We build servo drives for small machine tools and packaging machines, and sell through dealers to machine builders.
We need an AC servo motor with a 100 mm flange to go with the drives.

1. Output: 10 N m at standstill, 7.7 N m at 3,000 rpm (2.4 kW), and 38 N m for a few seconds when starting from rest.
2. Supply: our 400 V three-phase drive, 8 A continuous and 40 A for seconds. It reads a PT1000 winding sensor and an EnDat encoder.
3. Mounting: IEC 60072 FF115, with a 95 j6 x 3 pilot and four 9 mm holes on a 115 mm circle. M8 bolts with 15 mm washers go in from behind.
4. Shaft end: 19 k6 x 40, key 6 x 6 x 32, M6 centre thread. It bears 700 N sideways at its middle and 150 N along the axis.
5. Room: at most 260 mm behind the mounting face and 155 mm high over the connectors. Mass at most 8.5 kg.
6. Cables: our M23 sets, 8-pole power and 17-pole feedback. Dealers don't know which way a machine's cables run, so these must leave to the front, the rear or the side.
7. Position stays known over at least 3,000 turns after years on a dealer's shelf, with nothing to replace.
8. Cogging at most 0.2 N m.
9. IP64, in air up to 40 °C. Wetter machines will follow, so leave a way to seal the shaft better.
10. A dealer's workshop can change the encoder without disturbing bearings or winding.
11. 5,000 a year, at a factory cost of at most 350 euros.
12. We have machining, sheet metal, welding, winding, painting and assembly in house. Regular suppliers cast, forge, extrude, stamp, mould plastics and rubber, and make circuit boards.

## Design

**What the shaft and the winding must carry**

The 700 N acts 20 mm in front of the mounting face. With bearing centres 17 and 175 mm behind it, the front bearing takes 700 x 195/158 = 864 N and the rear one 164 N. The 38 N m peak runs from the magnets through core, shaft and key. Its reaction runs from the stator through housing and flange to the machine.

At 3,000 rpm the winding's own voltage must stay well under 400 V, or the drive can't push current in. That caps the turns, and the 8 A limit sets their lower bound.

**Torque inside a 100 mm square**

The stator is 92 mm across, with a 50 mm bore and a 110 mm stack. Ferrite magnets would be cheaper, but at about a third of the field they need a stack of some 330 mm, and only 260 is allowed. So the rotor carries 3 mm neodymium magnets.

Ten poles face twelve teeth, with one coil on each tooth. A distributed coil would span a pole pitch, 21 mm at mid-slot, where a tooth coil spans 11 on average. Its longer ends would cost length and copper.

Each phase has four coils of 37 turns in series. At about 1.05 T in the gap, the torque constant is 296 x 0.933 x 1.05 x 0.1075 x 0.025 x 2.12 = 1.65 N m/A, so 10 N m takes 6.1 A. The voltage between leads at 3,000 rpm is about 300 V, which leaves 100 V for resistance and inductance. The 0.95 mm wire then carries 8.6 A/mm² at stall, which is high for a motor without a fan.

The sheet is 0.5 mm M400-50A. A 0.35 mm sheet would lose less at 250 Hz but needs 314 stampings in place of 220. The cost aim decides for 0.5.

**Smooth running from one rotor sheet**

Twelve slots and ten poles cog 60 times a turn, every 6°. Five rotor packs, each turned 1.2° against the last, spread evenly over that period. One sheet has five key notches, and each pack uses the next one, so a single die makes all five.

The magnets are glued to flats. The peak shears the glue by only 38,000/(13,330 x 21) = 0.14 MPa. A 0.5 mm glass bandage holds any magnet that comes loose and leaves 0.5 mm of free gap. Brass plates close the ends and take the balancing holes.

**Holding the stator and losing its heat**

Through-bolts would need the corners, which the mounting bolts occupy. A glued stator needs play, and the play becomes a resin film in the heat path. So the stack is shrunk in, 0.18 mm over its bore.

Aluminium outgrows steel by 0.00105 mm/K on this diameter, so 0.07 mm is left at 125 °C. I estimate that this holds 350 N m, still to be tested. Cold, the housing's wall sees at most 0.18/92 x 70,000 = 137 MPa on average. 6063-T6 yields at about 200, and the thin places are to be tested. The stator's key only sets the angle.

**An extruded body between two castings**

A cast pot would need draft: 1° over 161 mm is 2.8 mm a side, against a wall of 4 mm. An extrusion has none and brings the key's groove with it. The housing is sawn, bored and tapped.

Flange, rear shield and cover have pockets, ribs and bosses, which suit die casting in A380 at 5,000 a year. The seats of flange and shield are turned afterwards. The body's corners are relieved to 50.2 mm from the axis, 0.8 mm clear of the mounting bolts' heads. The washers reach in to 50.0, but they lie in seats in the flange, in front of the body.

**Bearings and the encoder's end float**

The front bearing must pass over the 19 mm shaft end, so its bore is 20 mm, and I take a 6204. At 12.7 kN rating its fatigue life is (12.7/0.864)³ million turns, about 17,600 h at 3,000 rpm. A 6203 sits behind. Both are sealed and greased for life.

One bearing must locate the shaft. Fixed in front, 80 K of warming would move the shaft by 158 x 11.4e-6 x 80 = 0.14 mm at the encoder. So the rear bearing is fixed: a steel plate clamps its outer ring, and a retaining ring backs its inner one. The front bearing slides, with an O-ring against creep. A 165 N wave spring loads it, more than the 150 N pull.

The seats have no steel liners, which saves cost but leaves aluminium to wear.

The shaft is C45. In the keyway, 15.5 mm of section is left, and the peak gives 16 x 38,000/(π x 15.5³) = 52 MPa. At the keyway's inner end the side load adds 32 x 700 x 16/(π x 15.5³) = 31 MPa of bending, which alternates as the shaft turns. Fatigue at the keyway and the undercuts must still be worked out.

**120,000 wire ends a year**

Twelve coils have 24 ends. Stripping and joining them by hand is slow and easy to get wrong. The winding needle lays each end in a slot of the rear insulator, and a terminal pressed over it cuts the enamel. A ring-shaped circuit board drops over all 24 terminals and makes the series links and the star point.

Two sockets on the board stand through windows in the rear shield. No lead has to be threaded while the magnets pull on the rotor.

**Leads, connectors and position**

The phase plug, the sensor plug and the encoder all lie in one room behind the rear bearing. Phase leads of 1 mm² run round the encoder and up into the power connector, with slack for its swivel. The power pins bear 30 A continuously. The 36 A peak lasts seconds.

Both connectors are bought M23 elbows that turn. Straight sockets would fix the cable's direction.

A battery-backed encoder would run flat on the shelf. The bought one counts 4,096 turns by gears.

**Keeping water out**

O-rings seal both housing joints and the connectors, and foam seals the cover. At the shaft only the front bearing's own seal stands in the way. A lip seal would rub at 3.1 m/s and add heat, so its 35 mm seat is turned but left empty for wetter machines.

**Assembly and service**

The stator is wound, connected, impregnated and dropped into the housing at 200 °C, with 0.2 mm of play. The flange goes on. Then the balanced rotor, with the rear shield already on it, is lowered in on a guide. Connector bases are screwed down before their elbows latch in. Earth lug, plugs, encoder and cover follow.

To change an encoder, a dealer removes the cover, one plug and two body screws, slackens the hub screw by two turns and bends the leads out of its way. The 1:10 taper grips by itself, so it has to be forced off, and a plain bore would give a puller nothing to hold. So the encoder's hub has an M10 x 1 jacking thread over the hub screw's head. A 20 mm long screw in it presses on that head, and so on the shaft, and frees the taper without loading the bearings. Then both screws and the encoder come out. The pole angle must then be measured again with a drive.

**Check against the brief**

1. Output: to be tested. With hot magnets I estimate 9.4 N m at 6.1 A, so 10 N m takes about 6.5 A and more heat. I estimate 39 N m at 36 A, hot.
2. Supply: the currents are within 8 and 40 A by estimate, to be tested. Sensor and encoder suit the drive: met.
3. Mounting: met, to the sizes asked. Each washer must be held 0.2 mm off centre to pass the body's corner.
4. Shaft end: sizes met. Side load open: the brief names no bearing life, so the buyer must be asked whether 17,600 h is enough, and the shaft's fatigue sum is missing. Axial push met: the rear bearing takes 315 N, preload included, against about 2,400 N, half its static rating. In a pull, warming leaves only about 150 N of preload, nothing over the load, so a stronger spring must be chosen, and whether play opens is to be tested. Wear of the unlined front seat is to be tested.
5. Room: met. The length is 225 mm, or 234 with a connector turned to the rear, of 260. The height is 140 mm of 155 and the mass 7.3 kg of 8.5.
6. Cables: met for front and rear. Missed for both cables to one side, as each connector turns only to its own. Turned sideways, a mouth stands 4 mm outside the flange. Before release the connectors must be staggered along the shaft by more than an elbow's 27 mm, so that each mouth can point past the other elbow. The rear shield must grow from 42.5 mm to more than 27 + 25 = 52 to carry both 25 mm bases, and as a mouth turned to the rear has only 260 - 234 = 26 mm to spare, one connector must move forward as the other moves back. The rear base's last outer screw would then cut into a cover screw's thread, so the cover's screws, the deeper room's draft and the leads' ways have to be worked out anew. The model doesn't have this yet: its connectors stand level with each other on a 42.5 mm rear shield.
7. Position: met, 4,096 turns of the 3,000 asked, without a battery.
8. Cogging: to be tested.
9. IP64: to be tested, with the shaft as the weak spot. The seal seat is there, but only 4 mm deep for a standard seal 7 mm wide, so it must be lengthened forward or a narrower seal found. The winding's temperature in air of 40 °C is also to be tested.
10. Encoder change: to be tested. Bearings and winding stay untouched, as the jacking thread pushes the hub off against the shaft alone. How hard the taper grips after years of running isn't known. The thread may raise the encoder's price.
11. Cost: not costed, which must be done against the 350 euros before release. The single rotor sheet, 0.5 mm steel, extruded body, castings and unlined seats serve it.
12. Making: met. Suppliers extrude, cast, stamp, mould and make the circuit board. Machining, winding, painting and assembly stay in house.

design.py (build123d, millimetres) builds the pieces and their assembly, and ends with product, the parts list, where each made piece names the folder of its shop programs. Its other words: bodies: what moves as one, the first standing still; joins: how the copies of a body hold; joints: a tree, each at 0 in the pose drawn; after: joints that move first; holds_by: the pair that keeps a setting, or hand, or load; flexible: thin and springy; cables: drawn only; order: each copy with the way it comes from, and how far; show: about six seconds of the product at work; stands: false if it is held, hung or bolted down; mounted: what a wall, door or bench holds; yearly: how many are made in a year; spec: the ratings, loads, sizes and flows of such a product; drives: what moves each axis; tools: tool points with their payload. Part 1 of 2:

FILE: design.py
"""AC servo motor, 100 mm flange: ten poles, 10 N m at stall, 7.7 N m at 3000 rpm, multiturn encoder, keyed shaft, no brake.

Pieces are drawn with the shaft along Z and the connectors toward +Y. Castings, housing, shaft and
encoder have Z = 0 at the mounting face. Turned contours are lists of (radius, z).
"""
from math import cos, hypot, radians, sin, tan

from build123d import *


# ---- Outside
FRAME = 100
HALF = FRAME / 2
FLANGE_R, FLANGE_T = 8, 10
FRONT_SEAM, REAR_SEAM, LENGTH = 18, 179, 225
PILOT_D, PILOT_H = 95, 3  # IEC 60072 FF115 pilot, j6
MOUNT_CIRCLE, MOUNT_HOLE = 115, 9
BOLT_SEAT_D, BOLT_SEAT_Z, BOLT_SEAT_R = 16, 7.5, 0.2  # flat for an ISO 4762 M8 on its ISO 7092 washer of 15
DISH_D, DISH_LEDGE, DISH_Z = 82, 1.2, 2
SEAL_SEAT_D, SEAL_SEAT_Z, LIP_D, LIP_Z = 35, 6, 30, 8  # seat for a DIN 3760 20 x 35 seal, empty in this version
RELIEF_EDGE, RELIEF_WALL, RELIEF_FOOT = 34, 32.3, 38.7  # the corner relief clears the mounting bolts
LOBE_R, RELIEF_R = 3, 5
SCREW_NEAR, SCREW_FAR = 29, 45
POCKET_W, POCKET_Z = 9, 6
REAR_SEAT = REAR_SEAM + 6
GROOVE_X, GROOVE_Y, GROOVE_R = 41, 23, 4  # ways to the rear screws
LABEL_L, LABEL_H, LABEL_R, LABEL_Z, LABEL_T = 95, 27, 1.5, 95.5, 0.2

# ---- Castings
STOCK = 0.6  # on machined faces
FLANGE_DRAFT, SHIELD_DRAFT, CORE_DRAFT, SEAT_DRAFT, POCKET_DRAFT, DISH_DRAFT = 1.1, 0.75, 1.6, 2.5, 3, 6
WEB, RIB, CAST_R, FLOOR_R = 3, 3.5, 1.5, 0.8
BOSS_WALL = 4  # round each bearing
SPIGOT_D, SPIGOT_H, SPIGOT_WALL, SPIGOT_PLAY = 95, 7, 2.5, 0.04
LEAD_IN, BREAK = 0.8, 0.5
RELIEF_W, RELIEF_H = 2, 0.25  # undercuts at the shoulders of seats
CORD, CORD_GROOVE_W, CORD_GROOVE_H, CORD_LAND = 1.5, 2, 1.2, 1.5  # O-rings, squeezed a fifth
COVER_T, COVER_LIP, LIP_PLAY = 3.5, 2, 0.3
GASKET_T, GASKET_GAP, GASKET_PLAY = 1.5, 1, 0.1  # foam, squeezed a third when the cover's rim meets the shield
SHIELD_END = LENGTH - COVER_T
COVER_SCREW = (28.7, 45.4)
M3_CLEAR, M4_CLEAR, M3_SINK = 3.4, 4.5, 6.72
BODY_TAP, COVER_TAP, BASE_TAP = 12, 8, 5.8  # thread depths
TAP_DRILL = {3: 2.5, 4: 3.3, 5: 4.2, 6: 5}
PITCH = {3: 0.5, 4: 0.7, 5: 0.8, 6: 1}
DRILL_POINT = 140

# ---- Housing bores
EXTRUDED_D, SHOULDER_D, STATOR_D, RECESS_L, STATOR_LEAD_IN = 88, 90, 92, 8, 2.5

# ---- Stator: twelve teeth
SHEET, SHEETS = 0.5, 220  # with their bonding varnish
STACK = SHEET * SHEETS
STACK_Z = 38
STACK_END = STACK_Z + STACK
TEETH = 12
TOOTH_PITCH = 360 / TEETH
STATOR_BORE, SHRINK = 50, 0.18
TOOTH_W, TIP_AT, TIP_SLOPE, SLOT_AT, SLOT_OPEN, SLOT_R = 7.5, 26.8, 0.6, 41, 3.2, 0.8
PEG_AT, PEG_D, PEG_HOLE, PEG_H, STACK_PEGS = 42.6, 2, 2.1, 2, (0, 150, 210)
FILM, FILM_OVER = 0.25, 3
WEDGE_W, WEDGE_T, WEDGE_PLAY, WEDGE_FRONT, WEDGE_REAR = 5.2, 0.7, 0.3, 11, 6  # it stands out at both ends, between the end turns
INSULATOR_D, INSULATOR_H, INSULATOR_WALL, INSULATOR_DRAFT, CHEEK_H = 89, 11, 1.2, 0.6, 9
WIRE, ENAMEL, WIRE_PITCH, BULGE, CLIMB = 0.95, 0.03, 1.03, 1.7, 0.6
COIL_ROWS = 13
LAYERS = [range(COIL_ROWS)[::-1], range(1, COIL_ROWS), range(5, COIL_ROWS)[::-1], range(8, COIL_ROWS)]  # 37 turns, which leave a lane of 3 for a needle of 2.5
LAST_ROW = SLOT_AT - FILM - WIRE_PITCH / 2
FIRST_ROW = LAST_ROW - (COIL_ROWS - 1) * WIRE_PITCH
FIRST_LAYER = TOOTH_W / 2 + FILM + WIRE_PITCH / 2
WIRE_BEND, WIRE_END, WIRE_SLOT = 1, 43.7, 1.1  # both ends turn outward into slots of the rear insulator
TERMINAL_AT, TERMINAL_W, TERMINAL_T, TERMINAL_FOOT, TERMINAL_SEAT, TERMINAL_GRIP, TERMINAL_BITE = 42.6, 3.2, 1.2, 2, 2.8, 0.04, 0.15
TAIL_W, TAIL_HOLE, TAIL_PROUD = 1.6, 2.2, 1.5
BOARD_T, BOARD_D, BOARD_BORE, BOARD_LIFT = 2, 91, 51, 14
BOARD_Z = STACK_END + BOARD_LIFT
BOARD_TOP = BOARD_Z + BOARD_T
BOARD_PEGS, POST_D = (60, 210), 3
SENSOR_D, SENSOR_HOLE, SENSOR_AT, SENSOR_SLOT, SENSOR_DIP, SENSOR_PROUD = 2, 2.2, 32.35, 165, 15, 1  # its tip lies that far inside the stack
SENSOR_PADS = 195  # the angle at which its leads enter the board

# ---- Sockets on the link board: radius, angle, depth along the radius and width across it
PHASE_SOCKET, SENSOR_SOCKET = (36, 270, 9, 24), (34.5, 225, 8, 7)
PHASE_PITCH, PHASE_HOLE, SENSOR_PITCH, SENSOR_PAD_HOLE = 7.62, 2.2, 3, 1
PHASE_POLES, SENSOR_POLES = [(0, k * PHASE_PITCH) for k in (-1, 0, 1)], [(k * SENSOR_PITCH / 2, 0) for k in (-1, 1)]
PHASE_POST, SENSOR_POST, POST_IN, CONTACT_WALL, CONTACT_TOP = 2, 0.8, 7, 0.4, 4
TOWER_H, TOWER_WALL, PLUG_IN, PLUG_OUT, WINDOW_PLAY = 19, 1.2, 10, 9, 1

# ---- A square key, DIN 6880, runs the length of each stack
STACK_KEY, KEY_NOTCH, NOTCH_R = 3, 3.1, 0.3
STATOR_KEY_AT, STATOR_KEY_ANGLE, KEY_GROOVE_W = 43.7, TOOTH_PITCH, 3.3
KEY_GROOVE_PLAY = 0.3  # over the key, as the groove stays as extruded; its floor lies inside the recesses that the O-rings seal on
ROTOR_KEY_AT, ROTOR_KEYWAY_W, NOTCH_PLAY = 10.2, 2.98, 0.2
KEY_LEAD, KEY_NOSE = 13, 1  # the rotor's key reaches past the seat, so it clocks each pack before the press grips
ROTOR_KEY_L = STACK + KEY_LEAD

# ---- Rotor: ten poles on five bonded packs, each turned against the last
POLES, ROWS, SKEW = 10, 5, 1.2
CORE_FLAT, CORE_SEAT, CORE_PRESS = 21, 24, 0.04
NIB_H, CORE_HOLE, CORE_HOLE_AT, INDEX_HOLE = 0.8, 4, 16.5, 2
MAGNET_W, MAGNET_T, MAGNET_GAP = 12.4, 3, 0.1
ROW_L = STACK / ROWS  # each pack is gauged to half a sheet
MAGNET_L = ROW_L - SHEET
ROTOR_D = 2 * (CORE_FLAT + MAGNET_T)
BANDAGE_T = 0.5  # leaves an air gap of 0.5
PLATE_T, HUB_D, HUB_L, PLATE_KEYWAY_W = 2.5, 30, 6, 3.2

# ---- Shaft and bearings
END_D, END_L, END_TAP, END_TAP_L, END_SINK = 19, 40, 6, 16, 7.5
KEY_W, KEY_L, KEY_DEPTH, KEYWAY_W, KEY_ANGLE = 6, 32, 3.5, 5.98, 157  # DIN 6885 A, in a P9 keyway
FRONT_BEARING, REAR_BEARING = (20, 47, 14, 28.6), (17, 40, 12, 24.4)  # 6204 and 6203: bore, outside, width, inner ring
FRONT_BEARING_Z, REAR_BEARING_Z = 10, 169
FRONT_SHOULDER = FRONT_BEARING_Z + FRONT_BEARING[2]
REAR_LIP = REAR_BEARING_Z + REAR_BEARING[2]
JOURNAL_PRESS, SEAT_SLIDE, SEAT_PRESS = 0.01, 0.02, 0.02  # k5 journals, a G6 seat for the floating ring and an N7 seat for the fixed one
COLLAR_D, NECK_D, SHAFT_END = 28, 22, 185
SHAFT_RING_T, SHAFT_GROOVE_D, RING_PLAY = 1, 16.2, 0.1  # DIN 471
CLAMP_T, CLAMP_D, CLAMP_BORE, CLAMP_NIP = 2, 58, 34, 0.15  # the plate springs by the nip, and clamps the rear outer ring with 2 kN, hot or cold
CLAMP_SCREW_AT, CLAMP_ANGLES, CLAMP_BOSS_D, CLAMP_TAP = 24, (90, 210, 330), 7, 7
CREEP_RING_Z = FRONT_BEARING_Z + FRONT_BEARING[2] / 2  # an O-ring keeps the floating ring from creeping in its seat
WAVE_OUT, WAVE_IN, WAVE_T, WAVES, WAVE_PRESS = 46, 39, 0.5, 4, 0.2
TAPER_D, TAPER_L, TAPER, TAPER_TAP_L = 9.25, 10, 0.1, 11  # the encoder's 1:10 taper

# ---- Rear shield and encoder
BOSS_Z, FLOOR_Z, SCREW_BOSS_D = REAR_BEARING_Z + CLAMP_NIP, 186, 8
ROOM = [(45.3, 19, 3), (37.2, 19, 3), (37.2, 28.8, 3), (28, 38, 2), (27.4, 42.4, 3), (23.4, 42.4, 0.8), (23.4, 45.3, 2)]  # a quarter of the encoder's room
ENCODER_D, ENCODER_L, ENCODER_PILOT, ENCODER_EAR, ENCODER_EAR_T = 58, 26, 34, 33, 3
ENCODER_HUB, ENCODER_SCREW_Z = 14, 197
JACK_D, JACK_DRILL, JACK_Z = 10, 9, 202  # M10 x 1 in the hub, from the screw's head outward; the head passes the thread
ENCODER_BACK = FLOOR_Z + ENCODER_L
SOCKET_AT, SOCKET_W, SOCKET_L, SOCKET_H, PLUG_H, PLUG_GRIP = (13, -13), 6, 14, 3.5, 8, 0.04
ENCODER_CHIPS = [(-14, 8), (-8, -16), (9, 15)]
EARTH_AT, EARTH_ANGLE, LUG_T, LUG_L, LUG_BARREL = 34.5, 158, 0.8, 13, 1.8
LUG_ANGLE, WASHER_T = 61, 0.5

# ---- Connectors, M23 x 1
CONNECTOR_Z, CONNECTOR_X, CONNECTOR_H = 196, 16, 26
BASE_W, BASE_H, BASE_T, BASE_HOLES, BASE_SCREW_L = 25, 12, 3, 19.8, 8
ELBOW_D, ELBOW_NECK, ELBOW_L, ELBOW_SKIRT, ELBOW_PEAK = 27, 23.5, 23, 14.5, 5
CAP_RIM_W, CAP_RIM_H, CAP_SEAM_AT, CAP_SEAM = 1.6, 0.3, 2, 0.5
ELBOW_BORE, SWIVEL_D, SWIVEL_Z, SWIVEL_PLAY = 17, 18, 3, 0.1
SWIVEL_SEAL_Z, SWIVEL_RING_Z, SWIVEL_RING = 9.5, 6, 1
LEAD_HOLE, BUSH_BORE, BUSH_L, BUSH_GRIP, BUSH_COLLAR, BUSH_COLLAR_T = 13, 11.6, 6, 0.1, 15, 1
MOUTH_D, MOUTH_BORE, MOUTH_L, MOUTH_COLLAR = 23, 20.4, 15, 24.4  # the thread is plain
MOUTH_SEAT_D, MOUTH_SEAT_L = 22.4, 8
MOUTH_Z = ELBOW_L + MOUTH_L
INSERT_FACE, INSERT_L, PIN_L, MOUTH_KEY = MOUTH_Z - 13, 8, 10.5, 2
PIN_TAIL, CHAMBER_L = INSERT_FACE - INSERT_L - 1, 4  # each crimp barrel ends that deep in a chamber of its own
EARTH_SPRING_W, EARTH_SPRING_T, EARTH_SPRING_L, EARTH_SPRING_PRESS = 2.4, 0.4, 5, 0.2
BASE_SEAL = 18
SWIVEL_IN, SWIVEL_ROUND = 30, 210  # each elbow turns until it meets the back of the other


def polar(r, angle):
    return r * cos(radians(angle)), r * sin(radians(angle))


def turned(point, angle):
    (c, s), (x, y, *rest) = polar(1, angle), point
    return (x * c - y * s, x * s + y * c, *rest)


def four(x, y):
    return [(x, y), (-x, y), (-x, -y), (x, -y)]


def all_quarters(corners):
    """An outline, anticlockwise, from its corners (x, y, radius) in the first quarter."""
    return [(x * u, y * v, r) for u, v in four(1, 1) for x, y, r in corners[::u * v]]


def inset(corners, depth):
    """The same outline, lying further in."""
    moved = []
    for before, (x, y, r), after in zip(corners[-1:] + corners, corners, corners[1:] + corners):
        a, b = (Vector(x, y) - Vector(before[:2])).normalized(), (Vector(after[:2]) - Vector(x, y)).normalized()
        shift = Vector(0, 0, depth).cross(a + b) / (1 + a.dot(b))
        moved.append((x + shift.X, y + shift.Y, r - depth if a.cross(b).Z > 0 else r + depth))
    return moved


REAR_SCREWS = four(SCREW_FAR, SCREW_NEAR)
FRONT_SCREWS = REAR_SCREWS + four(SCREW_NEAR, SCREW_FAR)
MOUNT_HOLES = four(*polar(MOUNT_CIRCLE / 2, 45))
COVER_SCREWS = four(*COVER_SCREW)
ENCODER_SCREWS = [(ENCODER_EAR, 0), (-ENCODER_EAR, 0)]
EARTH_SCREW = polar(EARTH_AT, EARTH_ANGLE)
CLAMP_SCREWS = [polar(CLAMP_SCREW_AT, a) for a in CLAMP_ANGLES]
CONNECTORS = {"power": -CONNECTOR_X, "signal": CONNECTOR_X}
BASE_SCREWS = [(x + u, CONNECTOR_Z + v) for x in CONNECTORS.values() for u, v in four(BASE_HOLES / 2, BASE_HOLES / 2)]
THICK_PIN, FINE_PIN = 2, 1
POWER_PINS = [polar(4.8, a) for a in (0, 90, 180, 270)]
AUXILIARY_PINS = [polar(7.2, a) for a in (32, 58, 122, 148)]
SIGNAL_PINS = [polar(7, 90 + k * 360 / 11) for k in range(11)] + [polar(3.6, 90 + k * 72) for k in range(5)] + [(0, 0)]

# The housing's section: corners as (x, y, radius)
RELIEF = [(HALF, RELIEF_EDGE, LOBE_R), (RELIEF_FOOT, RELIEF_WALL, RELIEF_R), (RELIEF_WALL, RELIEF_FOOT, RELIEF_R), (RELIEF_EDGE, HALF, LOBE_R)]
BODY_OUTLINE = all_quarters(RELIEF)


def rounded_polygon(corners):
    """A face from corners (x, y) or (x, y, radius)."""
    with BuildSketch(mode=Mode.PRIVATE) as sketch:
        with BuildLine():
            Polyline(*[c[:2] for c in corners], close=True)
        make_face()
        for x, y, radius in (c for c in corners if len(c) == 3):
            fillet(sketch.vertices().sort_by_distance((x, y, 0))[0], radius)
    face = sketch.sketch.face()
    return face if face.normal_at().Z > 0 else -face


def section(contour):
    """A turned contour as a face to revolve about Z."""
    return Plane.XZ * rounded_polygon(contour)


def lean(height, draft):
    return height * tan(radians(draft))


def drafted(outline, start, end, angle, radius=0):
    """A prism along Z that has the outline at start and narrows toward end, where its edges may be rounded."""
    with BuildPart(mode=Mode.PRIVATE) as prism:
        extrude(Plane.XY.offset(start) * outline, abs(end - start), dir=(0, 0, end - start))
        draft(prism.faces().filter_by(Axis.Z, reverse=True), Plane((0, 0, start), z_dir=(0, 0, end - start)), angle)
        if radius:
            fillet(prism.edges().filter_by_position(Axis.Z, end - 0.01, end + 0.01), radius)
    return prism.part


def drilled_depth(d, depth):
    return depth + 2 * PITCH[d]


def tapped_hole(d, depth):
    """A blind thread below Z = 0, and its tap drill's hole."""
    core, floor = TAP_DRILL[d] / 2, -drilled_depth(d, depth)
    with BuildPart(mode=Mode.PRIVATE) as hole:
        revolve(section([(0, 0), (d / 2, 0), (d / 2, -depth), (core, -depth), (core, floor), (0, floor - lean(core, 90 - DRILL_POINT / 2))]), Axis.Z)
    return hole.part


def spigot(z, way):
    """From the tip to the root of a spigot that stands on the face at z and enters the housing."""
    r, tip = (SPIGOT_D - SPIGOT_PLAY) / 2, z + way * SPIGOT_H
    return [(r - BREAK, tip), (r, tip - way * BREAK), (r, z)]


def cord_z(z, way):
    return z + way * (CORD_LAND + CORD_GROOVE_W / 2)


def ring_groove(r, z, depth=CORD_GROOVE_H, width=CORD_GROOVE_W):
    """A groove about z, from its root round to its root. In a bore the depth is negative."""
    return [(r - depth, z - width / 2), (r, z - width / 2), (r, z + width / 2), (r - depth, z + width / 2)]


def cord_groove(z, way):
    """The O-ring's groove in that spigot."""
    return ring_groove(SPIGOT_D / 2, cord_z(z, way))


RIM_R = SPIGOT_D / 2 - SPIGOT_WALL
OUTSIDE = FRAME * 0.75  # a radius beyond the corners
UP, DOWN = (Align.CENTER, Align.CENTER, Align.MIN), (Align.CENTER, Align.CENTER, Align.MAX)


# ---------------------------------------------------------------- front flange
FRONT_SEAT_R = (FRONT_BEARING[1] + SEAT_SLIDE) / 2
PILOT_CONTOUR = [(PILOT_D / 2 - BREAK, -PILOT_H), (PILOT_D / 2, BREAK - PILOT_H), (PILOT_D / 2, 0)]
DISH_CONTOUR = [(DISH_D / 2, -PILOT_H), (DISH_D / 2, 0), (DISH_D / 2 - DISH_LEDGE - 1, 0)]
SEAL_CONTOUR = [(SEAL_SEAT_D / 2 + BREAK, DISH_Z), (SEAL_SEAT_D / 2, DISH_Z + BREAK), (SEAL_SEAT_D / 2, SEAL_SEAT_Z), (LIP_D / 2, SEAL_SEAT_Z)]
FRONT_SEAT_CONTOUR = [(FRONT_SEAT_R + LEAD_IN, FRONT_SHOULDER), (FRONT_SEAT_R, FRONT_SHOULDER - LEAD_IN), (FRONT_SEAT_R, LIP_Z), (LIP_D / 2, LIP_Z), (LIP_D / 2, SEAL_SEAT_Z)]
CREEP_GROOVE = ring_groove(FRONT_SEAT_R, CREEP_RING_Z, -CORD_GROOVE_H)
FLANGE_RIBS, FLANGE_RIB_Z, LOBE_CORE, LOBE_CORE_D, LOBE_CORE_L = 4, 15, (46.2, 21.4), 3.8, 12
FLANGE_OUTLINE = [(x, y, FLANGE_R) for x, y in four(HALF, HALF)]


def flange_casting():
    """The flange as it leaves the die, which parts at the mounting face."""
    web, face, seam, tip = DISH_Z + WEB, -PILOT_H - STOCK, FRONT_SEAM + STOCK, FRONT_SEAM + SPIGOT_H + STOCK
    pilot, rim, boss, dish = PILOT_D / 2 + STOCK, SPIGOT_D / 2 + STOCK, FRONT_SEAT_R + BOSS_WALL, DISH_D / 2 - DISH_LEDGE
    seal, lip, seat = SEAL_SEAT_D / 2 - STOCK, LIP_D / 2 - STOCK, FRONT_SEAT_R - STOCK / 2
    deep, shallow = lean(tip - web, SEAT_DRAFT), lean(WEB, DISH_DRAFT)
    with BuildPart(mode=Mode.PRIVATE) as casting:
        add(drafted(rounded_polygon(FLANGE_OUTLINE), -STOCK, FLANGE_T, FLANGE_DRAFT))
        add(drafted(rounded_polygon(BODY_OUTLINE), -STOCK, seam, FLANGE_DRAFT))
        revolve(section([(0, face), (pilot, face), (pilot + lean(PILOT_H, POCKET_DRAFT), -STOCK), (0, -STOCK)]), Axis.Z)
        # Spigot, and the ribbed hollow round the bearing's boss
        revolve(section([(0, seam), (rim + lean(SPIGOT_H, SEAT_DRAFT), seam), (rim, tip), (RIM_R, tip), (RIM_R, FRONT_SHOULDER), (0, FRONT_SHOULDER)]), Axis.Z)
        revolve(section([(boss, FRONT_SHOULDER), (boss + deep, web, CAST_R), (RIM_R - deep, web, 1), (RIM_R + 0.05, tip + 1)]), Axis.Z, mode=Mode.SUBTRACT)
        with BuildSketch(Plane.XY.offset(web - 1)):
            with PolarLocations((boss + RIM_R) / 2, FLANGE_RIBS):
                Rectangle(RIM_R - boss + 2, RIB)
        extrude(amount=FLANGE_RIB_Z - web + 1, taper=POCKET_DRAFT)
        # Dish and cored bores
        revolve(section([(0, face), (dish + lean(DISH_Z - face, DISH_DRAFT), face), (dish, DISH_Z, CAST_R), (seal, DISH_Z), (seal - shallow, SEAL_SEAT_Z - STOCK, 1),
                         (lip, SEAL_SEAT_Z - STOCK), (lip - shallow, LIP_Z + STOCK), (seat - lean(FRONT_SHOULDER - LIP_Z, SEAT_DRAFT), LIP_Z + STOCK, 1),
                         (seat, FRONT_SHOULDER), (0, FRONT_SHOULDER)]), Axis.Z, mode=Mode.SUBTRACT)
        # Screw pockets, open to the edge
        with BuildSketch(Plane.XY.offset(-STOCK)):
            for x, y in FRONT_SCREWS:
                out = Vector(x, 0) if abs(x) > abs(y) else Vector(0, y)
                with Locations(Vector(x, y) + out.normalized() * POCKET_W / 2):
                    SlotCenterToCenter(POCKET_W, POCKET_W, rotation=0 if out.X else 90)
        extrude(amount=POCKET_Z + STOCK, taper=POCKET_DRAFT, mode=Mode.SUBTRACT)
        with BuildSketch(Plane.XY.offset(-STOCK)):
            with Locations(*MOUNT_HOLES):
                Circle((MOUNT_HOLE - STOCK) / 2)
        extrude(amount=FLANGE_T + STOCK, taper=SEAT_DRAFT, mode=Mode.SUBTRACT)
        # Cored from behind: the bolts' seats, the screw holes, and a pin into the thick place beside each
        with Locations(*MOUNT_HOLES):
            add(drafted(Face(Wire.make_circle(BOLT_SEAT_D / 2)), seam, BOLT_SEAT_Z, FLANGE_DRAFT, BOLT_SEAT_R), mode=Mode.SUBTRACT)
        with Locations(*[(x, y, POCKET_Z) for x, y in FRONT_SCREWS]):
            Cone(M4_CLEAR / 2 - 0.1, M4_CLEAR / 2 + lean(seam - POCKET_Z, 2), seam - POCKET_Z, align=UP, mode=Mode.SUBTRACT)
        with Locations(*[(x, y, seam) for x, y in four(*LOBE_CORE) + four(*LOBE_CORE[::-1])]):
            Cone(LOBE_CORE_D / 2 - lean(LOBE_CORE_L, SEAT_DRAFT), LOBE_CORE_D / 2, LOBE_CORE_L, align=DOWN, mode=Mode.SUBTRACT)
    return casting.part


def make_front_flange():
    front, back = -PILOT_H - 1, FRONT_SEAM + SPIGOT_H + 1
    with BuildPart() as flange:
        add(flange_casting())
        # Mounting side
        revolve(section([*PILOT_CONTOUR, (OUTSIDE, 0), (OUTSIDE, front), (DISH_CONTOUR[-1][0], front), *DISH_CONTOUR[::-1]]), Axis.Z, mode=Mode.SUBTRACT)
        revolve(section([(0, DISH_Z), *SEAL_CONTOUR, (0, SEAL_SEAT_Z)]), Axis.Z, mode=Mode.SUBTRACT)
        # Housing side
        revolve(section([(0, FRONT_SHOULDER), *FRONT_SEAT_CONTOUR, (0, SEAL_SEAT_Z)]), Axis.Z, mode=Mode.SUBTRACT)
        inside = RIM_R - 1
        revolve(section([(inside, back), (inside, FRONT_SEAM + SPIGOT_H), *spigot(FRONT_SEAM, 1), (OUTSIDE, FRONT_SEAM), (OUTSIDE, back)]), Axis.Z, mode=Mode.SUBTRACT)
        revolve(section(cord_groove(FRONT_SEAM, 1)), Axis.Z, mode=Mode.SUBTRACT)
        revolve(section(CREEP_GROOVE), Axis.Z, mode=Mode.SUBTRACT)
        with Locations(*MOUNT_HOLES):
            Hole(MOUNT_HOLE / 2)
        with Locations(*FRONT_SCREWS):
            Hole(M4_CLEAR / 2)
    return flange.part


# ---------------------------------------------------------------- housing
RECESS_R = SPIGOT_D / 2
# The rear recess runs on to the stack, which keeps the coils' terminals 3 from the wall
HOUSING_REAR = [(RECESS_R + BREAK, REAR_SEAM), (RECESS_R, REAR_SEAM - 2 * BREAK), (RECESS_R, STACK_END + STATOR_LEAD_IN), (STATOR_D / 2, STACK_END),
                (STATOR_D / 2, STACK_Z), (SHOULDER_D / 2, STACK_Z)]
HOUSING_FRONT = [(RECESS_R + BREAK, FRONT_SEAM), (RECESS_R, FRONT_SEAM + 2 * BREAK), (RECESS_R, FRONT_SEAM + RECESS_L), (SHOULDER_D / 2, FRONT_SEAM + RECESS_L)]


def key_slot(start, end, width, angle):
    """The corners of a slot that runs along a radius from start to its rounded floor at end."""
    return [turned(corner, angle) for corner in ((start, -width / 2), (end, -width / 2, NOTCH_R), (end, width / 2, NOTCH_R), (start, width / 2))]


def extruded_section():
    """The groove in the bore is for the stator's key."""
    with BuildSketch(mode=Mode.PRIVATE) as profile:
        add(rounded_polygon(BODY_OUTLINE))
        Circle(EXTRUDED_D / 2, mode=Mode.SUBTRACT)
        add(rounded_polygon(key_slot(EXTRUDED_D / 2 - 1, STATOR_KEY_AT + STACK_KEY + KEY_GROOVE_PLAY, KEY_GROOVE_W, STATOR_KEY_ANGLE)), mode=Mode.SUBTRACT)
    return profile.sketch.face()


def make_housing():
    with BuildPart() as housing:
        extrude(Plane.XY.offset(FRONT_SEAM) * extruded_section(), REAR_SEAM - FRONT_SEAM, dir=(0, 0, 1))
        # Bores and threads
        revolve(section([(0, REAR_SEAM), *HOUSING_REAR, *HOUSING_FRONT[::-1], (0, FRONT_SEAM)]), Axis.Z, mode=Mode.SUBTRACT)
        with Locations(*[Location((x, y, FRONT_SEAM), (180, 0, 0)) for x, y in FRONT_SCREWS], *[Location((x, y, REAR_SEAM)) for x, y in REAR_SCREWS]):
            add(tapped_hole(4, BODY_TAP), mode=Mode.SUBTRACT)
    return housing.part


# ---------------------------------------------------------------- rear shield and cover
REAR_SEAT_R = (REAR_BEARING[1] - SEAT_PRESS) / 2
REAR_SEAT_CONTOUR = [(REAR_SEAT_R + LEAD_IN, BOSS_Z), (REAR_SEAT_R, BOSS_Z + LEAD_IN), (REAR_SEAT_R, REAR_LIP), (ENCODER_PILOT / 2, REAR_LIP),
                     (ENCODER_PILOT / 2, FLOOR_Z - BREAK), (ENCODER_PILOT / 2 + BREAK, FLOOR_Z)]
SHIELD_PARTING = REAR_SEAM - STOCK
ROOM_FLOOR = SHIELD_PARTING + WEB
ROOM_OUTLINE = all_quarters(ROOM)
SHIELD_RIBS, SHIELD_RIB_H, SCREW_RIB_W, SCREW_RIB_Y = (30, 130, *CLAMP_ANGLES), 4, 6.4, 41
PAD_W, PAD_Y, PAD_END = 2 * CONNECTOR_X + BASE_W + 1, HALF + 0.8, CONNECTOR_Z + BASE_W / 2 + 1
LEAD_HOLE_Y = 39  # the lead holes are drilled down to here


def screw_ways():
    """The four grooves that lead to the rear screws, at their seats."""
    with BuildSketch(mode=Mode.PRIVATE) as ways:
        with Locations(*four(GROOVE_X + HALF / 4, GROOVE_Y + HALF / 4)):
            RectangleRounded(HALF / 2, HALF / 2, GROOVE_R)
    return ways.sketch


def window(r, angle, depth, width):
    """Its draft leads a socket in from the housing's side."""
    corners = [turned((r + x, y, CAST_R), angle) for x, y in four(depth / 2 + WINDOW_PLAY, width / 2 + WINDOW_PLAY)]
    return drafted(rounded_polygon(corners), ROOM_FLOOR, SHIELD_PARTING - CAST_R, -DISH_DRAFT)


def shield_casting():
    """The rear shield as it leaves the die, which parts at the housing's face."""
    end, tip, floor, nose = SHIELD_END + STOCK, REAR_SEAM - SPIGOT_H - STOCK, FLOOR_Z + STOCK, BOSS_Z - STOCK
    rim, boss, seat, pilot = SPIGOT_D / 2 + STOCK, REAR_SEAT_R + BOSS_WALL, REAR_SEAT_R - STOCK / 2, ENCODER_PILOT / 2 - STOCK
    deep, shallow = lean(REAR_LIP - nose, SEAT_DRAFT), lean(SPIGOT_H, POCKET_DRAFT)
    with BuildPart(mode=Mode.PRIVATE) as casting:
        add(drafted(rounded_polygon(BODY_OUTLINE), SHIELD_PARTING, end, SHIELD_DRAFT))
        for groove in screw_ways().faces():
            add(drafted(groove, REAR_SEAT, end, -SHIELD_DRAFT), mode=Mode.SUBTRACT)
        add(drafted(rounded_polygon([(x, PAD_Y - 2 + y) for x, y in four(PAD_W / 2, 2)]), SHIELD_PARTING, PAD_END, SHIELD_DRAFT))  # the connectors' pad
        # Encoder room, with ribs that keep the inner connector screws blind
        add(drafted(rounded_polygon(ROOM_OUTLINE), end, ROOM_FLOOR, CORE_DRAFT), mode=Mode.SUBTRACT)
        for side in (1, -1):
            rib = [(side * (CONNECTOR_X - BASE_HOLES / 2) + x, SCREW_RIB_Y + RIB + y, 2) for x, y in four(SCREW_RIB_W / 2, RIB)]
            add(drafted(rounded_polygon(rib), ROOM_FLOOR, PAD_END, CORE_DRAFT))
        with Locations(*[(x, y, ROOM_FLOOR) for x, y in (*ENCODER_SCREWS, EARTH_SCREW)]):
            Cone(SCREW_BOSS_D / 2 + shallow, SCREW_BOSS_D / 2, floor - ROOM_FLOOR, align=UP)
        # Spigot, bearing boss and ribs
        revolve(section([(0, SHIELD_PARTING), (rim + lean(SPIGOT_H, SEAT_DRAFT), SHIELD_PARTING), (rim, tip), (RIM_R, tip), (RIM_R - shallow, SHIELD_PARTING - 0.01, CAST_R),
                         (boss + deep, SHIELD_PARTING - 0.01, CAST_R), (boss, nose), (0, nose)]), Axis.Z)
        revolve(section([(0, ROOM_FLOOR), (boss + deep, ROOM_FLOOR), (boss + deep - shallow, floor), (0, floor)]), Axis.Z)
        fillet(casting.edges().filter_by_position(Axis.Z, ROOM_FLOOR - 0.01, ROOM_FLOOR + 0.01), FLOOR_R)
        with BuildSketch(Plane.XY.offset(SHIELD_PARTING)):
            with Locations(*[Location(polar((boss + RIM_R) / 2, a), a) for a in SHIELD_RIBS]):
                Rectangle(RIM_R - boss + 2, RIB)
        extrude(amount=-SHIELD_RIB_H, taper=POCKET_DRAFT)
        with Locations(*[(x, y, nose) for x, y in CLAMP_SCREWS]):
            Cone(CLAMP_BOSS_D / 2, CLAMP_BOSS_D / 2 + deep, SHIELD_PARTING - nose, align=UP)
        # Cored bores, and the windows through which the link board's sockets stand
        revolve(section([(0, floor), (pilot, floor), (pilot - lean(FLOOR_Z - REAR_LIP, DISH_DRAFT), REAR_LIP - STOCK), (seat - deep, REAR_LIP - STOCK, 1), (seat, nose), (0, nose)]), Axis.Z, mode=Mode.SUBTRACT)
        with Locations(*[(x, y, SHIELD_PARTING) for x, y in FRONT_SCREWS]):
            Cone(M4_CLEAR / 2 - 0.2, M4_CLEAR / 2 - 0.5, REAR_SEAT - SHIELD_PARTING - 1.5, align=UP, mode=Mode.SUBTRACT)
        for socket in (PHASE_SOCKET, SENSOR_SOCKET):
            add(window(*socket), mode=Mode.SUBTRACT)
    return casting.part


PAD_R = EARTH_AT + SCREW_BOSS_D / 2 + 0.5


def make_rear_shield():
    front, inside = BOSS_Z - 1, RIM_R - 1
    with BuildPart() as shield:
        add(shield_casting())
        # Housing side
        revolve(section([(0, front), (0, BOSS_Z), (inside, BOSS_Z), (inside, REAR_SEAM - SPIGOT_H), *spigot(REAR_SEAM, -1), (OUTSIDE, REAR_SEAM), (OUTSIDE, front)]), Axis.Z, mode=Mode.SUBTRACT)
        revolve(section(cord_groove(REAR_SEAM, -1)), Axis.Z, mode=Mode.SUBTRACT)
        revolve(section([(0, BOSS_Z), *REAR_SEAT_CONTOUR, (PAD_R, FLOOR_Z), (PAD_R, FLOOR_Z + 1), (0, FLOOR_Z + 1)]), Axis.Z, mode=Mode.SUBTRACT)
        with Locations(*[Location((x, y, BOSS_Z), (180, 0, 0)) for x, y in CLAMP_SCREWS]):
            add(tapped_hole(3, CLAMP_TAP), mode=Mode.SUBTRACT)
        with Locations(*[(x, y, REAR_SEAM) for x, y in REAR_SCREWS]):
            Cylinder(M4_CLEAR / 2, REAR_SEAT - REAR_SEAM, align=UP, mode=Mode.SUBTRACT)
        with Locations(*ENCODER_SCREWS):
            Cylinder(3 / 2, FLOOR_Z, align=UP, mode=Mode.SUBTRACT)
        with Locations(EARTH_SCREW):
            Cylinder(4 / 2, FLOOR_Z, align=UP, mode=Mode.SUBTRACT)
        # Cover side
        split(bisect_by=Plane.XY.offset(SHIELD_END), keep=Keep.BOTTOM)
        with Locations(*[(x, y, SHIELD_END) for x, y in COVER_SCREWS]):
            add(tapped_hole(3, COVER_TAP), mode=Mode.SUBTRACT)
        # Connector face
        split(bisect_by=Plane.XZ.offset(-HALF), keep=Keep.TOP)
        with Locations(*[Location((x, HALF, CONNECTOR_Z), (90, 0, 0)) for x in CONNECTORS.values()]):
            Cylinder(LEAD_HOLE / 2, HALF - LEAD_HOLE_Y, align=UP, mode=Mode.SUBTRACT)
        with Locations(*[Location((x, HALF, z), (-90, 0, 0)) for x, z in BASE_SCREWS]):
            add(tapped_hole(3, BASE_TAP), mode=Mode.SUBTRACT)
    return shield.part


def make_bearing_plate():
    """Clamps the rear bearing's outer ring against the shield's lip."""
    with BuildPart() as plate:
        with BuildSketch():
            Circle(CLAMP_D / 2)
            Circle(CLAMP_BORE / 2, mode=Mode.SUBTRACT)
            with Locations(*CLAMP_SCREWS):
                Circle(M3_CLEAR / 2, mode=Mode.SUBTRACT)
        extrude(amount=CLAMP_T)
    return plate.part


GROOVED = [(HALF, GROOVE_Y, 1.2), (GROOVE_X, GROOVE_Y, GROOVE_R), (GROOVE_X, RELIEF_WALL + 0.4, 1.2), (RELIEF_FOOT, RELIEF_WALL, 1.5), *RELIEF[2:]]
END_OUTLINE = inset(all_quarters(GROOVED), lean(SHIELD_END - SHIELD_PARTING, SHIELD_DRAFT))
LIP_AT, LIP_L, LIP_W = ROOM[0][0] - LIP_PLAY, 20, 2.5
COVER_POCKET = all_quarters([(48.4, 21.4, 1), (39.4, 21.4, 5.5), (39.4, 29.4, 2), (30.5, 38.3, 4), (30.9, 42.8, 1), (26.1, 42.8, 2.6), (26.1, 48.4, 1)])  # inboard of the screws
GASKET_OUTLINE = inset(COVER_POCKET, GASKET_PLAY)
GASKET_OPENING = all_quarters([(LIP_AT + GASKET_PLAY, 13, 4), (13, LIP_AT + GASKET_PLAY, 4)])


def make_rear_cover():
    """Its rim and its four screw pads bear on the shield, and four lips place it in the encoder's room."""
    floor = SHIELD_END + GASKET_GAP
    with BuildPart() as cover:
        add(drafted(rounded_polygon(END_OUTLINE), SHIELD_END, LENGTH, POCKET_DRAFT))
        add(drafted(rounded_polygon(COVER_POCKET), SHIELD_END, floor, POCKET_DRAFT), mode=Mode.SUBTRACT)
        with BuildSketch(Plane.XY.offset(floor)):
            with PolarLocations(LIP_AT - LIP_W / 2, 4):
                SlotOverall(LIP_L, LIP_W, rotation=90)
        extrude(amount=-GASKET_GAP - COVER_LIP, taper=DISH_DRAFT)
        fillet(cover.edges().filter_by_position(Axis.Z, floor - 0.01, floor + 0.01), BREAK)
        with Locations(*[(x, y, LENGTH) for x, y in COVER_SCREWS]):
            CounterSinkHole(M3_CLEAR / 2, M3_SINK / 2, counter_sink_angle=90)
    return cover.part


def make_cover_gasket():
    """As cut from closed-cell silicone foam; it is stuck into the cover's pocket."""
    with BuildPart() as gasket:
        with BuildSketch():
            add(rounded_polygon(GASKET_OUTLINE))
            add(rounded_polygon(GASKET_OPENING), mode=Mode.SUBTRACT)
        extrude(amount=GASKET_T)
    return gasket.part


def make_label():
    with BuildPart() as label:
        with BuildSketch():
            RectangleRounded(LABEL_L, LABEL_H, LABEL_R)
        extrude(amount=LABEL_T)
    return label.part


# ---------------------------------------------------------------- stator
SLOT_HALF = TOOTH_PITCH / 2
SLOT_APEX = SLOT_AT / cos(radians(SLOT_HALF))
STACK_PEG_PLACES = [polar(PEG_AT, a) for a in STACK_PEGS]
STATOR_NOTCH = key_slot(STATOR_D / 2 + 0.5, STATOR_KEY_AT, KEY_NOTCH, STATOR_KEY_ANGLE)


def slot_outline(mouth=STATOR_BORE / 2 - 1):
    """The slot that lies on the X axis, from its mouth round to its mouth."""
    flank = [turned((r, -TOOTH_W / 2, SLOT_R), SLOT_HALF) for r in (SLOT_AT, TIP_AT)]
    side = [*flank, (flank[1][0] - TIP_SLOPE, SLOT_OPEN / 2), (mouth, SLOT_OPEN / 2)]
    return [(x, -y, *r) for x, y, *r in side[::-1]] + [(SLOT_APEX, 0, SLOT_R)] + side


def make_stator_lamination():
    with BuildPart() as sheet:
        with BuildSketch():
            Circle((STATOR_D + SHRINK) / 2)
            Circle(STATOR_BORE / 2, mode=Mode.SUBTRACT)
            with PolarLocations(0, TEETH, SLOT_HALF):
                add(rounded_polygon(slot_outline()), mode=Mode.SUBTRACT)
            with Locations(*STACK_PEG_PLACES):
                Circle(PEG_HOLE / 2, mode=Mode.SUBTRACT)
            add(rounded_polygon(STATOR_NOTCH), mode=Mode.SUBTRACT)
        extrude(amount=SHEET)
    return sheet.part


LINER_L = STACK + 2 * FILM_OVER
(TIP_ROOT_X, TIP_ROOT_Y, _), (TIP_END_X, TIP_END_Y) = slot_outline()[-3:-1]  # the underside of a tooth's tip, from the flank to the slot's mouth
TIP_LEAN = (TIP_ROOT_X - TIP_END_X) / (TIP_ROOT_Y - TIP_END_Y)


def liner_section():
    """Film against the floor and both flanks of a slot and under the teeth's tips."""
    wall = slot_outline()[1:-1]
    with BuildSketch(mode=Mode.PRIVATE) as film:
        add(rounded_polygon(wall))
        add(rounded_polygon(inset([(x, y, SLOT_R) for x, y, *_ in wall], FILM)), mode=Mode.SUBTRACT)
        add(rounded_polygon([(TIP_END_X + u, v * (TIP_END_Y - u * TIP_LEAN)) for u, v in four(1, 1)]), mode=Mode.SUBTRACT)
    return film.sketch.face()


def make_slot_liner():
    with BuildPart() as liner:
        extrude(liner_section(), LINER_L)
    return liner.part


WEDGE_L = WEDGE_FRONT + STACK + WEDGE_REAR


def wedge_outline():
    """Its wings lie on the liner's lips and shut the slot's mouth; its web parts the slot's two coils."""
    foot = TIP_END_X + FILM * hypot(1, TIP_LEAN)
    tip = foot + TIP_LEAN * (WEDGE_W / 2 - TIP_END_Y)
    half = [(SLOT_APEX - FILM - WEDGE_PLAY, WEDGE_T / 2), (foot + WEDGE_T, WEDGE_T / 2), (foot + WEDGE_T, TIP_END_Y), (tip + WEDGE_T - 0.1, WEDGE_W / 2), (tip, WEDGE_W / 2), (foot, TIP_END_Y)]
    return half + [(x, -y) for x, y in half[::-1]]


def make_slot_wedge():
    with BuildPart() as wedge:
        extrude(rounded_polygon(wedge_outline()), WEDGE_L)
    return wedge.part


CHEEK_AT = FIRST_ROW - WIRE_PITCH / 2 - 0.2
DOME_Z = FILM_OVER + FIRST_LAYER - WIRE_PITCH / 2 - TOOTH_W / 2


def arch_hollow():
    half = TOOTH_W / 2 - INSULATOR_WALL
    with BuildPart(mode=Mode.PRIVATE) as hollow:
        with BuildSketch(Plane.YZ.offset(CHEEK_AT)):
            with BuildLine():
                Polyline((half - 0.05, DOME_Z), (half, 0), (-half, 0), (0.05 - half, DOME_Z))
                ThreePointArc((0.05 - half, DOME_Z), (0, DOME_Z + half - 0.1), (half - 0.05, DOME_Z))
            make_face()
        extrude(amount=SLOT_AT - CHEEK_AT, dir=(1, 0, 0))
    return hollow.part


def insulator(outline):
    """A wall on the yoke, and over each tooth an arch for the wire and a cheek that keeps it from the bore."""
    arch = TOOTH_W / 2
    with BuildPart(mode=Mode.PRIVATE) as tooth:
        with BuildSketch(Plane.YZ.offset(CHEEK_AT - 0.5)):
            with Locations((0, DOME_Z)):
                Circle(arch)
            Rectangle(TOOTH_W, DOME_Z, align=(Align.CENTER, Align.MIN))
            split(bisect_by=Plane.XZ, keep=Keep.BOTTOM)
        extrude(amount=SLOT_AT + 1 - CHEEK_AT)
        with BuildSketch(Plane.XY):
            with Locations((CHEEK_AT - (INSULATOR_WALL + 0.3) / 2, 0)):
                Rectangle(INSULATOR_WALL + 0.3, TOOTH_W - 0.2)
        extrude(amount=CHEEK_H, taper=1)
        add(arch_hollow(), mode=Mode.SUBTRACT)
    with BuildPart(mode=Mode.PRIVATE) as ring:
        add(drafted(outline, 0, INSULATOR_H, INSULATOR_DRAFT))
        with BuildSketch(Plane.XY.offset(INSULATOR_H)):
            RegularPolygon(SLOT_AT + lean(INSULATOR_H, INSULATOR_DRAFT), TEETH, major_radius=False, rotation=SLOT_HALF)
        extrude(amount=-INSULATOR_H, taper=INSULATOR_DRAFT, mode=Mode.SUBTRACT)
        with PolarLocations(0, TEETH):
            add(tooth.part)
        with Locations(*STACK_PEG_PLACES):
            Cone(PEG_D / 2 - 0.1, PEG_D / 2, PEG_H, align=DOWN)
    return ring.part


def make_end_insulator():
    """The front one is round, to pass the housing's shoulder."""
    with BuildPart() as front:
        add(insulator(Face(Wire.make_circle(INSULATOR_D / 2))))
    return front.part


def coil_runs():
    """The straight runs of one coil in the order wound: (radial, across, z from, z to), with Z = 0 at the stack's front.
    The wire steps from row to row and from layer to layer at the front, where each layer bulges further."""
    rear = STACK + FILM_OVER
    places = [(layer, FIRST_ROW + row * WIRE_PITCH, FIRST_LAYER + layer * WIRE_PITCH) for layer, rows in enumerate(LAYERS) for row in rows]
    runs = []
    for (layer, r, t), (next_layer, next_r, next_t) in zip(places, places[1:]):
        front = -FILM_OVER - BULGE * (layer + CLIMB * (next_layer - layer))
        runs += [(r, t, rear, front), (next_r, -next_t, front, rear)]
    return runs


COIL_START, COIL_FINISH = (TERMINAL_AT, coil_runs()[0][1]), (TERMINAL_AT, coil_runs()[-1][1])
COIL_ENDS = [(k * TOOTH_PITCH, end) for k in range(TEETH) for end in (COIL_START, COIL_FINISH)]
WIRE_Z = FILM_OVER + WIRE_BEND


def make_terminal_insulator():
    """The rear one has a slot for each wire's end, across it a pocket for the terminal, and two posts that clock the link board."""
    slot_floor = WIRE_Z - WIRE / 2 - ENAMEL
    with BuildPart(mode=Mode.PRIVATE) as pocket:
        with Locations((0, 0, TERMINAL_FOOT)):
            Box(TERMINAL_T, TERMINAL_W, TERMINAL_SEAT, align=UP)
        add(drafted(rounded_polygon(four(TERMINAL_T / 2, TERMINAL_W / 2)), TERMINAL_FOOT + TERMINAL_SEAT, INSULATOR_H, -INSULATOR_DRAFT))
        add(drafted(rounded_polygon(four(INSULATOR_D / 2 - SLOT_AT, WIRE_SLOT / 2)), slot_floor, INSULATOR_H, -POCKET_DRAFT))
    corner = INSULATOR_D / 2 / cos(radians(SLOT_HALF))
    with BuildPart() as rear:
        add(insulator(rounded_polygon([(*polar(corner, SLOT_HALF + k * TOOTH_PITCH), RELIEF_R) for k in range(TEETH)])))
        with Locations(*[Location(turned(end, angle), angle) for angle, end in COIL_ENDS]):
            add(pocket.part, mode=Mode.SUBTRACT)
        with Locations(*[(*polar(PEG_AT, a), INSULATOR_H) for a in BOARD_PEGS]):
            Cone(POST_D / 2, POST_D / 2 - 0.1, BOARD_LIFT - INSULATOR_H, align=UP)
        with Locations(*[(*polar(PEG_AT, a), BOARD_LIFT) for a in BOARD_PEGS]):
            Cone(PEG_D / 2, PEG_D / 2 - 0.1, PEG_H, align=UP)
    return rear.part


def make_coil():
    """The wire is drawn over its enamel."""
    runs = coil_runs()
    with BuildPart() as coil:
        with BuildLine() as wire:
            for r, t, start, end in runs:
                Line((r, t, start), (r, t, end))
            for (r, t, start, end), (next_r, next_t, *_) in zip(runs, runs[1:]):
                TangentArc((r, t, end), (next_r, next_t, end), tangent=(0, 0, end - start))
            for _, t in (COIL_START, COIL_FINISH):
                bend = TangentArc((LAST_ROW, t, STACK + FILM_OVER), (LAST_ROW + WIRE_BEND, t, STACK + WIRE_Z), tangent=(0, 0, 1))
                Line(bend @ 1, (WIRE_END, t, STACK + WIRE_Z))
        with BuildSketch(Plane(wire.wire() @ 0, z_dir=(1, 0, 0))):
            Circle(WIRE / 2 + ENAMEL)
        sweep(path=wire.wire())
    return coil.part


def make_coil_terminal():
    """Its slit cuts through the wire's enamel, its shoulders carry the link board, and its pointed tail leads the board on."""
    tip = BOARD_LIFT + BOARD_T + TAIL_PROUD
    with BuildPart() as terminal:
        with BuildSketch(Plane.YZ):
            with Locations((0, TERMINAL_FOOT)):
                Rectangle(TERMINAL_W + TERMINAL_GRIP, BOARD_LIFT - TERMINAL_FOOT, align=(Align.CENTER, Align.MIN))
                SlotCenterToCenter(2 * (WIRE_Z - TERMINAL_FOOT), WIRE - TERMINAL_BITE, rotation=90, mode=Mode.SUBTRACT)
        extrude(amount=(TERMINAL_T + TERMINAL_GRIP) / 2, both=True)
        with Locations((0, 0, BOARD_LIFT)):
            Box(TERMINAL_T, TAIL_W, tip - BOARD_LIFT, align=UP)
        chamfer(terminal.faces().sort_by(Axis.Z)[-1].edges(), BREAK)
    return terminal.part


SENSOR_PLACE = turned((SENSOR_AT, (WEDGE_T + SENSOR_D) / 2), SENSOR_SLOT)
SENSOR_Z, SENSOR_TOP = STACK_END - SENSOR_DIP, BOARD_TOP + SENSOR_PROUD
PHASE_PADS = {phase: turned((PHASE_SOCKET[0], y), PHASE_SOCKET[1]) for phase, (_, y) in zip("VWU", PHASE_POLES)}
SENSOR_LEAD_PADS, SENSOR_SOCKET_PADS = ([polar(SENSOR_SOCKET[0] + x, a) for x, _ in SENSOR_POLES] for a in (SENSOR_PADS, SENSOR_SOCKET[1]))


def make_link_board():
    """Joins the coils of each phase in series and the phases in star, and carries the two sockets."""
    holes = [(TAIL_HOLE, [turned(end, angle) for angle, end in COIL_ENDS]), (PHASE_HOLE, PHASE_PADS.values()), (SENSOR_PAD_HOLE, SENSOR_LEAD_PADS + SENSOR_SOCKET_PADS),
             (PEG_HOLE, [polar(PEG_AT, a) for a in BOARD_PEGS]), (SENSOR_HOLE, [SENSOR_PLACE])]
    with BuildPart() as board:
        with BuildSketch():
            Circle(BOARD_D / 2)
            Circle(BOARD_BORE / 2, mode=Mode.SUBTRACT)
            for d, places in holes:
                with Locations(*places):
                    Circle(d / 2, mode=Mode.SUBTRACT)
        extrude(amount=BOARD_T)
    return board.part


def make_temperature_sensor():
    """Its sleeve is the safe separation. The wedge's web holds it against the wires in a slot."""
    with BuildPart() as sensor:
        Cylinder(SENSOR_D / 2, SENSOR_TOP - SENSOR_Z, align=UP)
        fillet(sensor.edges().sort_by(Axis.Z)[0], 0.4 * SENSOR_D)
    return sensor.part

def make_socket(depth, width, post, poles):
    """A shrouded header with a keying slot, tall enough to stand through the shield."""
    with BuildPart() as socket:
        Box(depth, width, TOWER_H, align=UP)
        chamfer(socket.faces().sort_by(Axis.Z)[-1].edges(), BREAK)
        with Locations((0, 0, TOWER_H)):
            Box(depth - 2 * TOWER_WALL, width - 2 * TOWER_WALL, PLUG_IN, align=DOWN, mode=Mode.SUBTRACT)
        with Locations((depth / 2, 0, TOWER_H)):
            Box(2 * TOWER_WALL, 2, PLUG_IN, align=DOWN, mode=Mode.SUBTRACT)
        with Locations(*poles):
            Hole(post / 2)
    return socket.part


def make_socket_post(d):
    """Z = 0 is the link board's top."""
    foot = -BOARD_T - BREAK
    with BuildPart() as post:
        with Locations((0, 0, foot)):
            Cylinder(d / 2, TOWER_H - PLUG_IN + POST_IN - foot, align=UP)
        chamfer(post.edges().filter_by(GeomType.CIRCLE), d / 5)
    return post.part


def make_plug(depth, width, post, poles):
    """Z = 0 is the socket's mouth. Each contact lies in a chamber of its own."""
    with BuildPart() as plug:
        Box(depth - 2 * TOWER_WALL + PLUG_GRIP, width - 2 * TOWER_WALL + PLUG_GRIP, PLUG_IN, align=DOWN)
        chamfer(plug.faces().sort_by(Axis.Z)[0].edges(), 0.3)
        with Locations((depth / 2 - TOWER_WALL / 2, 0)):
            Box(2 * TOWER_WALL - 1, 1.8, PLUG_IN - 1, align=DOWN)
        Box(depth, width, PLUG_OUT, align=UP)
        with Locations(*poles):
            Hole(post / 2 + CONTACT_WALL)
    return plug.part


def make_plug_contact(post):
    """A sprung sleeve for the post, and behind it the lead's crimp."""
    with BuildPart() as contact:
        with Locations((0, 0, CONTACT_TOP)):
            Cylinder(post / 2 + CONTACT_WALL, CONTACT_TOP + PLUG_IN - 1, align=DOWN)
        with Locations((0, 0, POST_IN - PLUG_IN + 1)):
            Cylinder((post - PLUG_GRIP) / 2, POST_IN, align=DOWN, mode=Mode.SUBTRACT)
    return contact.part


# ---------------------------------------------------------------- rotor
END_R, FRONT_JOURNAL_R, REAR_JOURNAL_R = [(d + JOURNAL_PRESS) / 2 for d in (END_D, FRONT_BEARING[0], REAR_BEARING[0])]
CORE_SEAT_R = (CORE_SEAT + CORE_PRESS) / 2
COLLAR_Z, CORE_SEAT_END = STACK_Z - HUB_L, STACK_END + HUB_L + 2
SHAFT_FRONT = [(END_R - LEAD_IN, -END_L), (END_R, LEAD_IN - END_L), (END_R, 0), (FRONT_JOURNAL_R - 0.2, 0), (FRONT_JOURNAL_R, 0.6), (FRONT_JOURNAL_R, FRONT_SHOULDER),
               (COLLAR_D / 2 - BREAK, FRONT_SHOULDER), (COLLAR_D / 2, FRONT_SHOULDER + BREAK), (COLLAR_D / 2, COLLAR_Z)]
SHAFT_REAR = [(REAR_JOURNAL_R - BREAK, SHAFT_END), (REAR_JOURNAL_R, SHAFT_END - BREAK), (REAR_JOURNAL_R, REAR_BEARING_Z), (NECK_D / 2 - BREAK, REAR_BEARING_Z),
              (NECK_D / 2, REAR_BEARING_Z - BREAK), (NECK_D / 2, CORE_SEAT_END + 2), (CORE_SEAT_R, CORE_SEAT_END), (CORE_SEAT_R, COLLAR_Z)]
TAPER_CONTOUR = [(TAPER_D / 2 + lean(LEAD_IN, 30), SHAFT_END), *[((TAPER_D - TAPER * depth) / 2, SHAFT_END - depth) for depth in (LEAD_IN, TAPER_L)]]
SHAFT_RELIEFS = [(END_R, -RELIEF_W), (FRONT_JOURNAL_R, FRONT_SHOULDER - RELIEF_W), (CORE_SEAT_R, COLLAR_Z), (REAR_JOURNAL_R, REAR_BEARING_Z)]
KEY_Z = -END_L / 2
KEY_FLOOR = END_D / 2 - KEY_DEPTH
KEYWAYS = [(KEY_FLOOR, KEY_Z, KEY_L, KEYWAY_W), (ROTOR_KEY_AT, STACK_Z + ROTOR_KEY_L / 2, ROTOR_KEY_L + STACK_KEY + 0.5, ROTOR_KEYWAY_W)]  # floor, middle, length, width


def make_shaft():
    """Behind the front bearing: collar, core seat with its keyway, rear journal and the encoder's taper."""
    with BuildPart() as shaft:
        revolve(section([(0, -END_L), *SHAFT_FRONT, *SHAFT_REAR[::-1], *TAPER_CONTOUR, (0, SHAFT_END - TAPER_L)]), Axis.Z)
        groove = [(SHAFT_GROOVE_D / 2, REAR_LIP), (NECK_D / 2, REAR_LIP), (NECK_D / 2, REAR_LIP + SHAFT_RING_T + RING_PLAY), (SHAFT_GROOVE_D / 2, REAR_LIP + SHAFT_RING_T + RING_PLAY)]
        revolve(section(groove), Axis.Z, mode=Mode.SUBTRACT)
        for r, z in SHAFT_RELIEFS:
            revolve(section([(r - RELIEF_H, z), (r + 1, z), (r + 1, z + RELIEF_W), (r - RELIEF_H, z + RELIEF_W)]), Axis.Z, mode=Mode.SUBTRACT)
        with Locations(Location((0, 0, -END_L), (180, 0, 0))):
            add(tapped_hole(END_TAP, END_TAP_L), mode=Mode.SUBTRACT)
            Cone(0, END_SINK / 2, END_SINK / 2 / tan(radians(30)), align=DOWN, mode=Mode.SUBTRACT)
        with Locations((0, 0, SHAFT_END - TAPER_L)):
            add(tapped_hole(5, TAPER_TAP_L), mode=Mode.SUBTRACT)
        for floor, z, length, width in KEYWAYS:
            with BuildSketch(Plane.YZ.offset(floor)):
                with Locations((0, z)):
                    SlotOverall(length, width, rotation=90)
            extrude(amount=width, mode=Mode.SUBTRACT)
    return shaft.part


def make_key():
    with BuildPart() as key:
        with BuildSketch(Plane.YZ):
            SlotOverall(KEY_L, KEY_W, rotation=90)
        extrude(amount=KEY_W)
        chamfer(key.faces().filter_by(Axis.X).edges(), 0.3)
    return key.part


def make_stack_key():
    with BuildPart() as key:
        Box(STACK_KEY, STACK_KEY, STACK, align=(Align.MIN, Align.CENTER, Align.MIN))
        chamfer(key.edges().filter_by(Axis.Z), NOTCH_R)
    return key.part


def make_rotor_key():
    """Its nose finds a pack's notch."""
    with BuildPart() as key:
        Box(STACK_KEY, STACK_KEY, ROTOR_KEY_L, align=(Align.MIN, Align.CENTER, Align.MIN))
        chamfer(key.faces().sort_by(Axis.Z)[-1].edges().filter_by(Axis.X), KEY_NOSE)
    return key.part


def row_turn(row):
    """How far a row's pack is turned against the key: each takes the next notch, and that sets the skew."""
    return (row - (ROWS - 1) / 2) * SKEW - row * 360 / ROWS


NOTCH_AT = ROTOR_KEY_AT + STACK_KEY + NOTCH_PLAY
CORE_NOTCHES = [key_slot(CORE_SEAT / 2 - 1, NOTCH_AT, KEY_NOTCH, -row_turn(row)) for row in range(ROWS)]
CORE_HOLES = [polar(CORE_HOLE_AT, (k + 0.5) * 360 / ROWS) for k in range(ROWS)]
# The index hole lies beside the middle notch and under a north pole. A pin through it clocks the sheets for bonding, and each pack for pressing.
CORE_INDEX = polar(CORE_HOLE_AT, -row_turn(ROWS // 2))


def core_outline():
    """Ten flats, with nibs between them that place the magnets."""
    edge = MAGNET_W / 2 + MAGNET_GAP
    pole = [(CORE_FLAT + NIB_H, -edge, 0.25), (CORE_FLAT, -edge), (CORE_FLAT, edge), (CORE_FLAT + NIB_H, edge, 0.25)]
    return [turned(corner, k * 360 / POLES) for k in range(POLES) for corner in pole]


def make_rotor_lamination():
    with BuildPart() as sheet:
        with BuildSketch():
            add(rounded_polygon(core_outline()))
            Circle(CORE_SEAT / 2, mode=Mode.SUBTRACT)
            add([rounded_polygon(notch) for notch in CORE_NOTCHES], mode=Mode.SUBTRACT)
            with Locations(*CORE_HOLES):
                Circle(CORE_HOLE / 2, mode=Mode.SUBTRACT)
            with Locations(CORE_INDEX):
                Circle(INDEX_HOLE / 2, mode=Mode.SUBTRACT)
        extrude(amount=SHEET)
    return sheet.part


def make_magnet():
    with BuildPart() as magnet:
        with BuildSketch():
            Circle(ROTOR_D / 2)
            with Locations((CORE_FLAT, 0)):
                Rectangle(2 * MAGNET_T, MAGNET_W, align=(Align.MIN, Align.CENTER), mode=Mode.INTERSECT)
        extrude(amount=MAGNET_L)
    return magnet.part
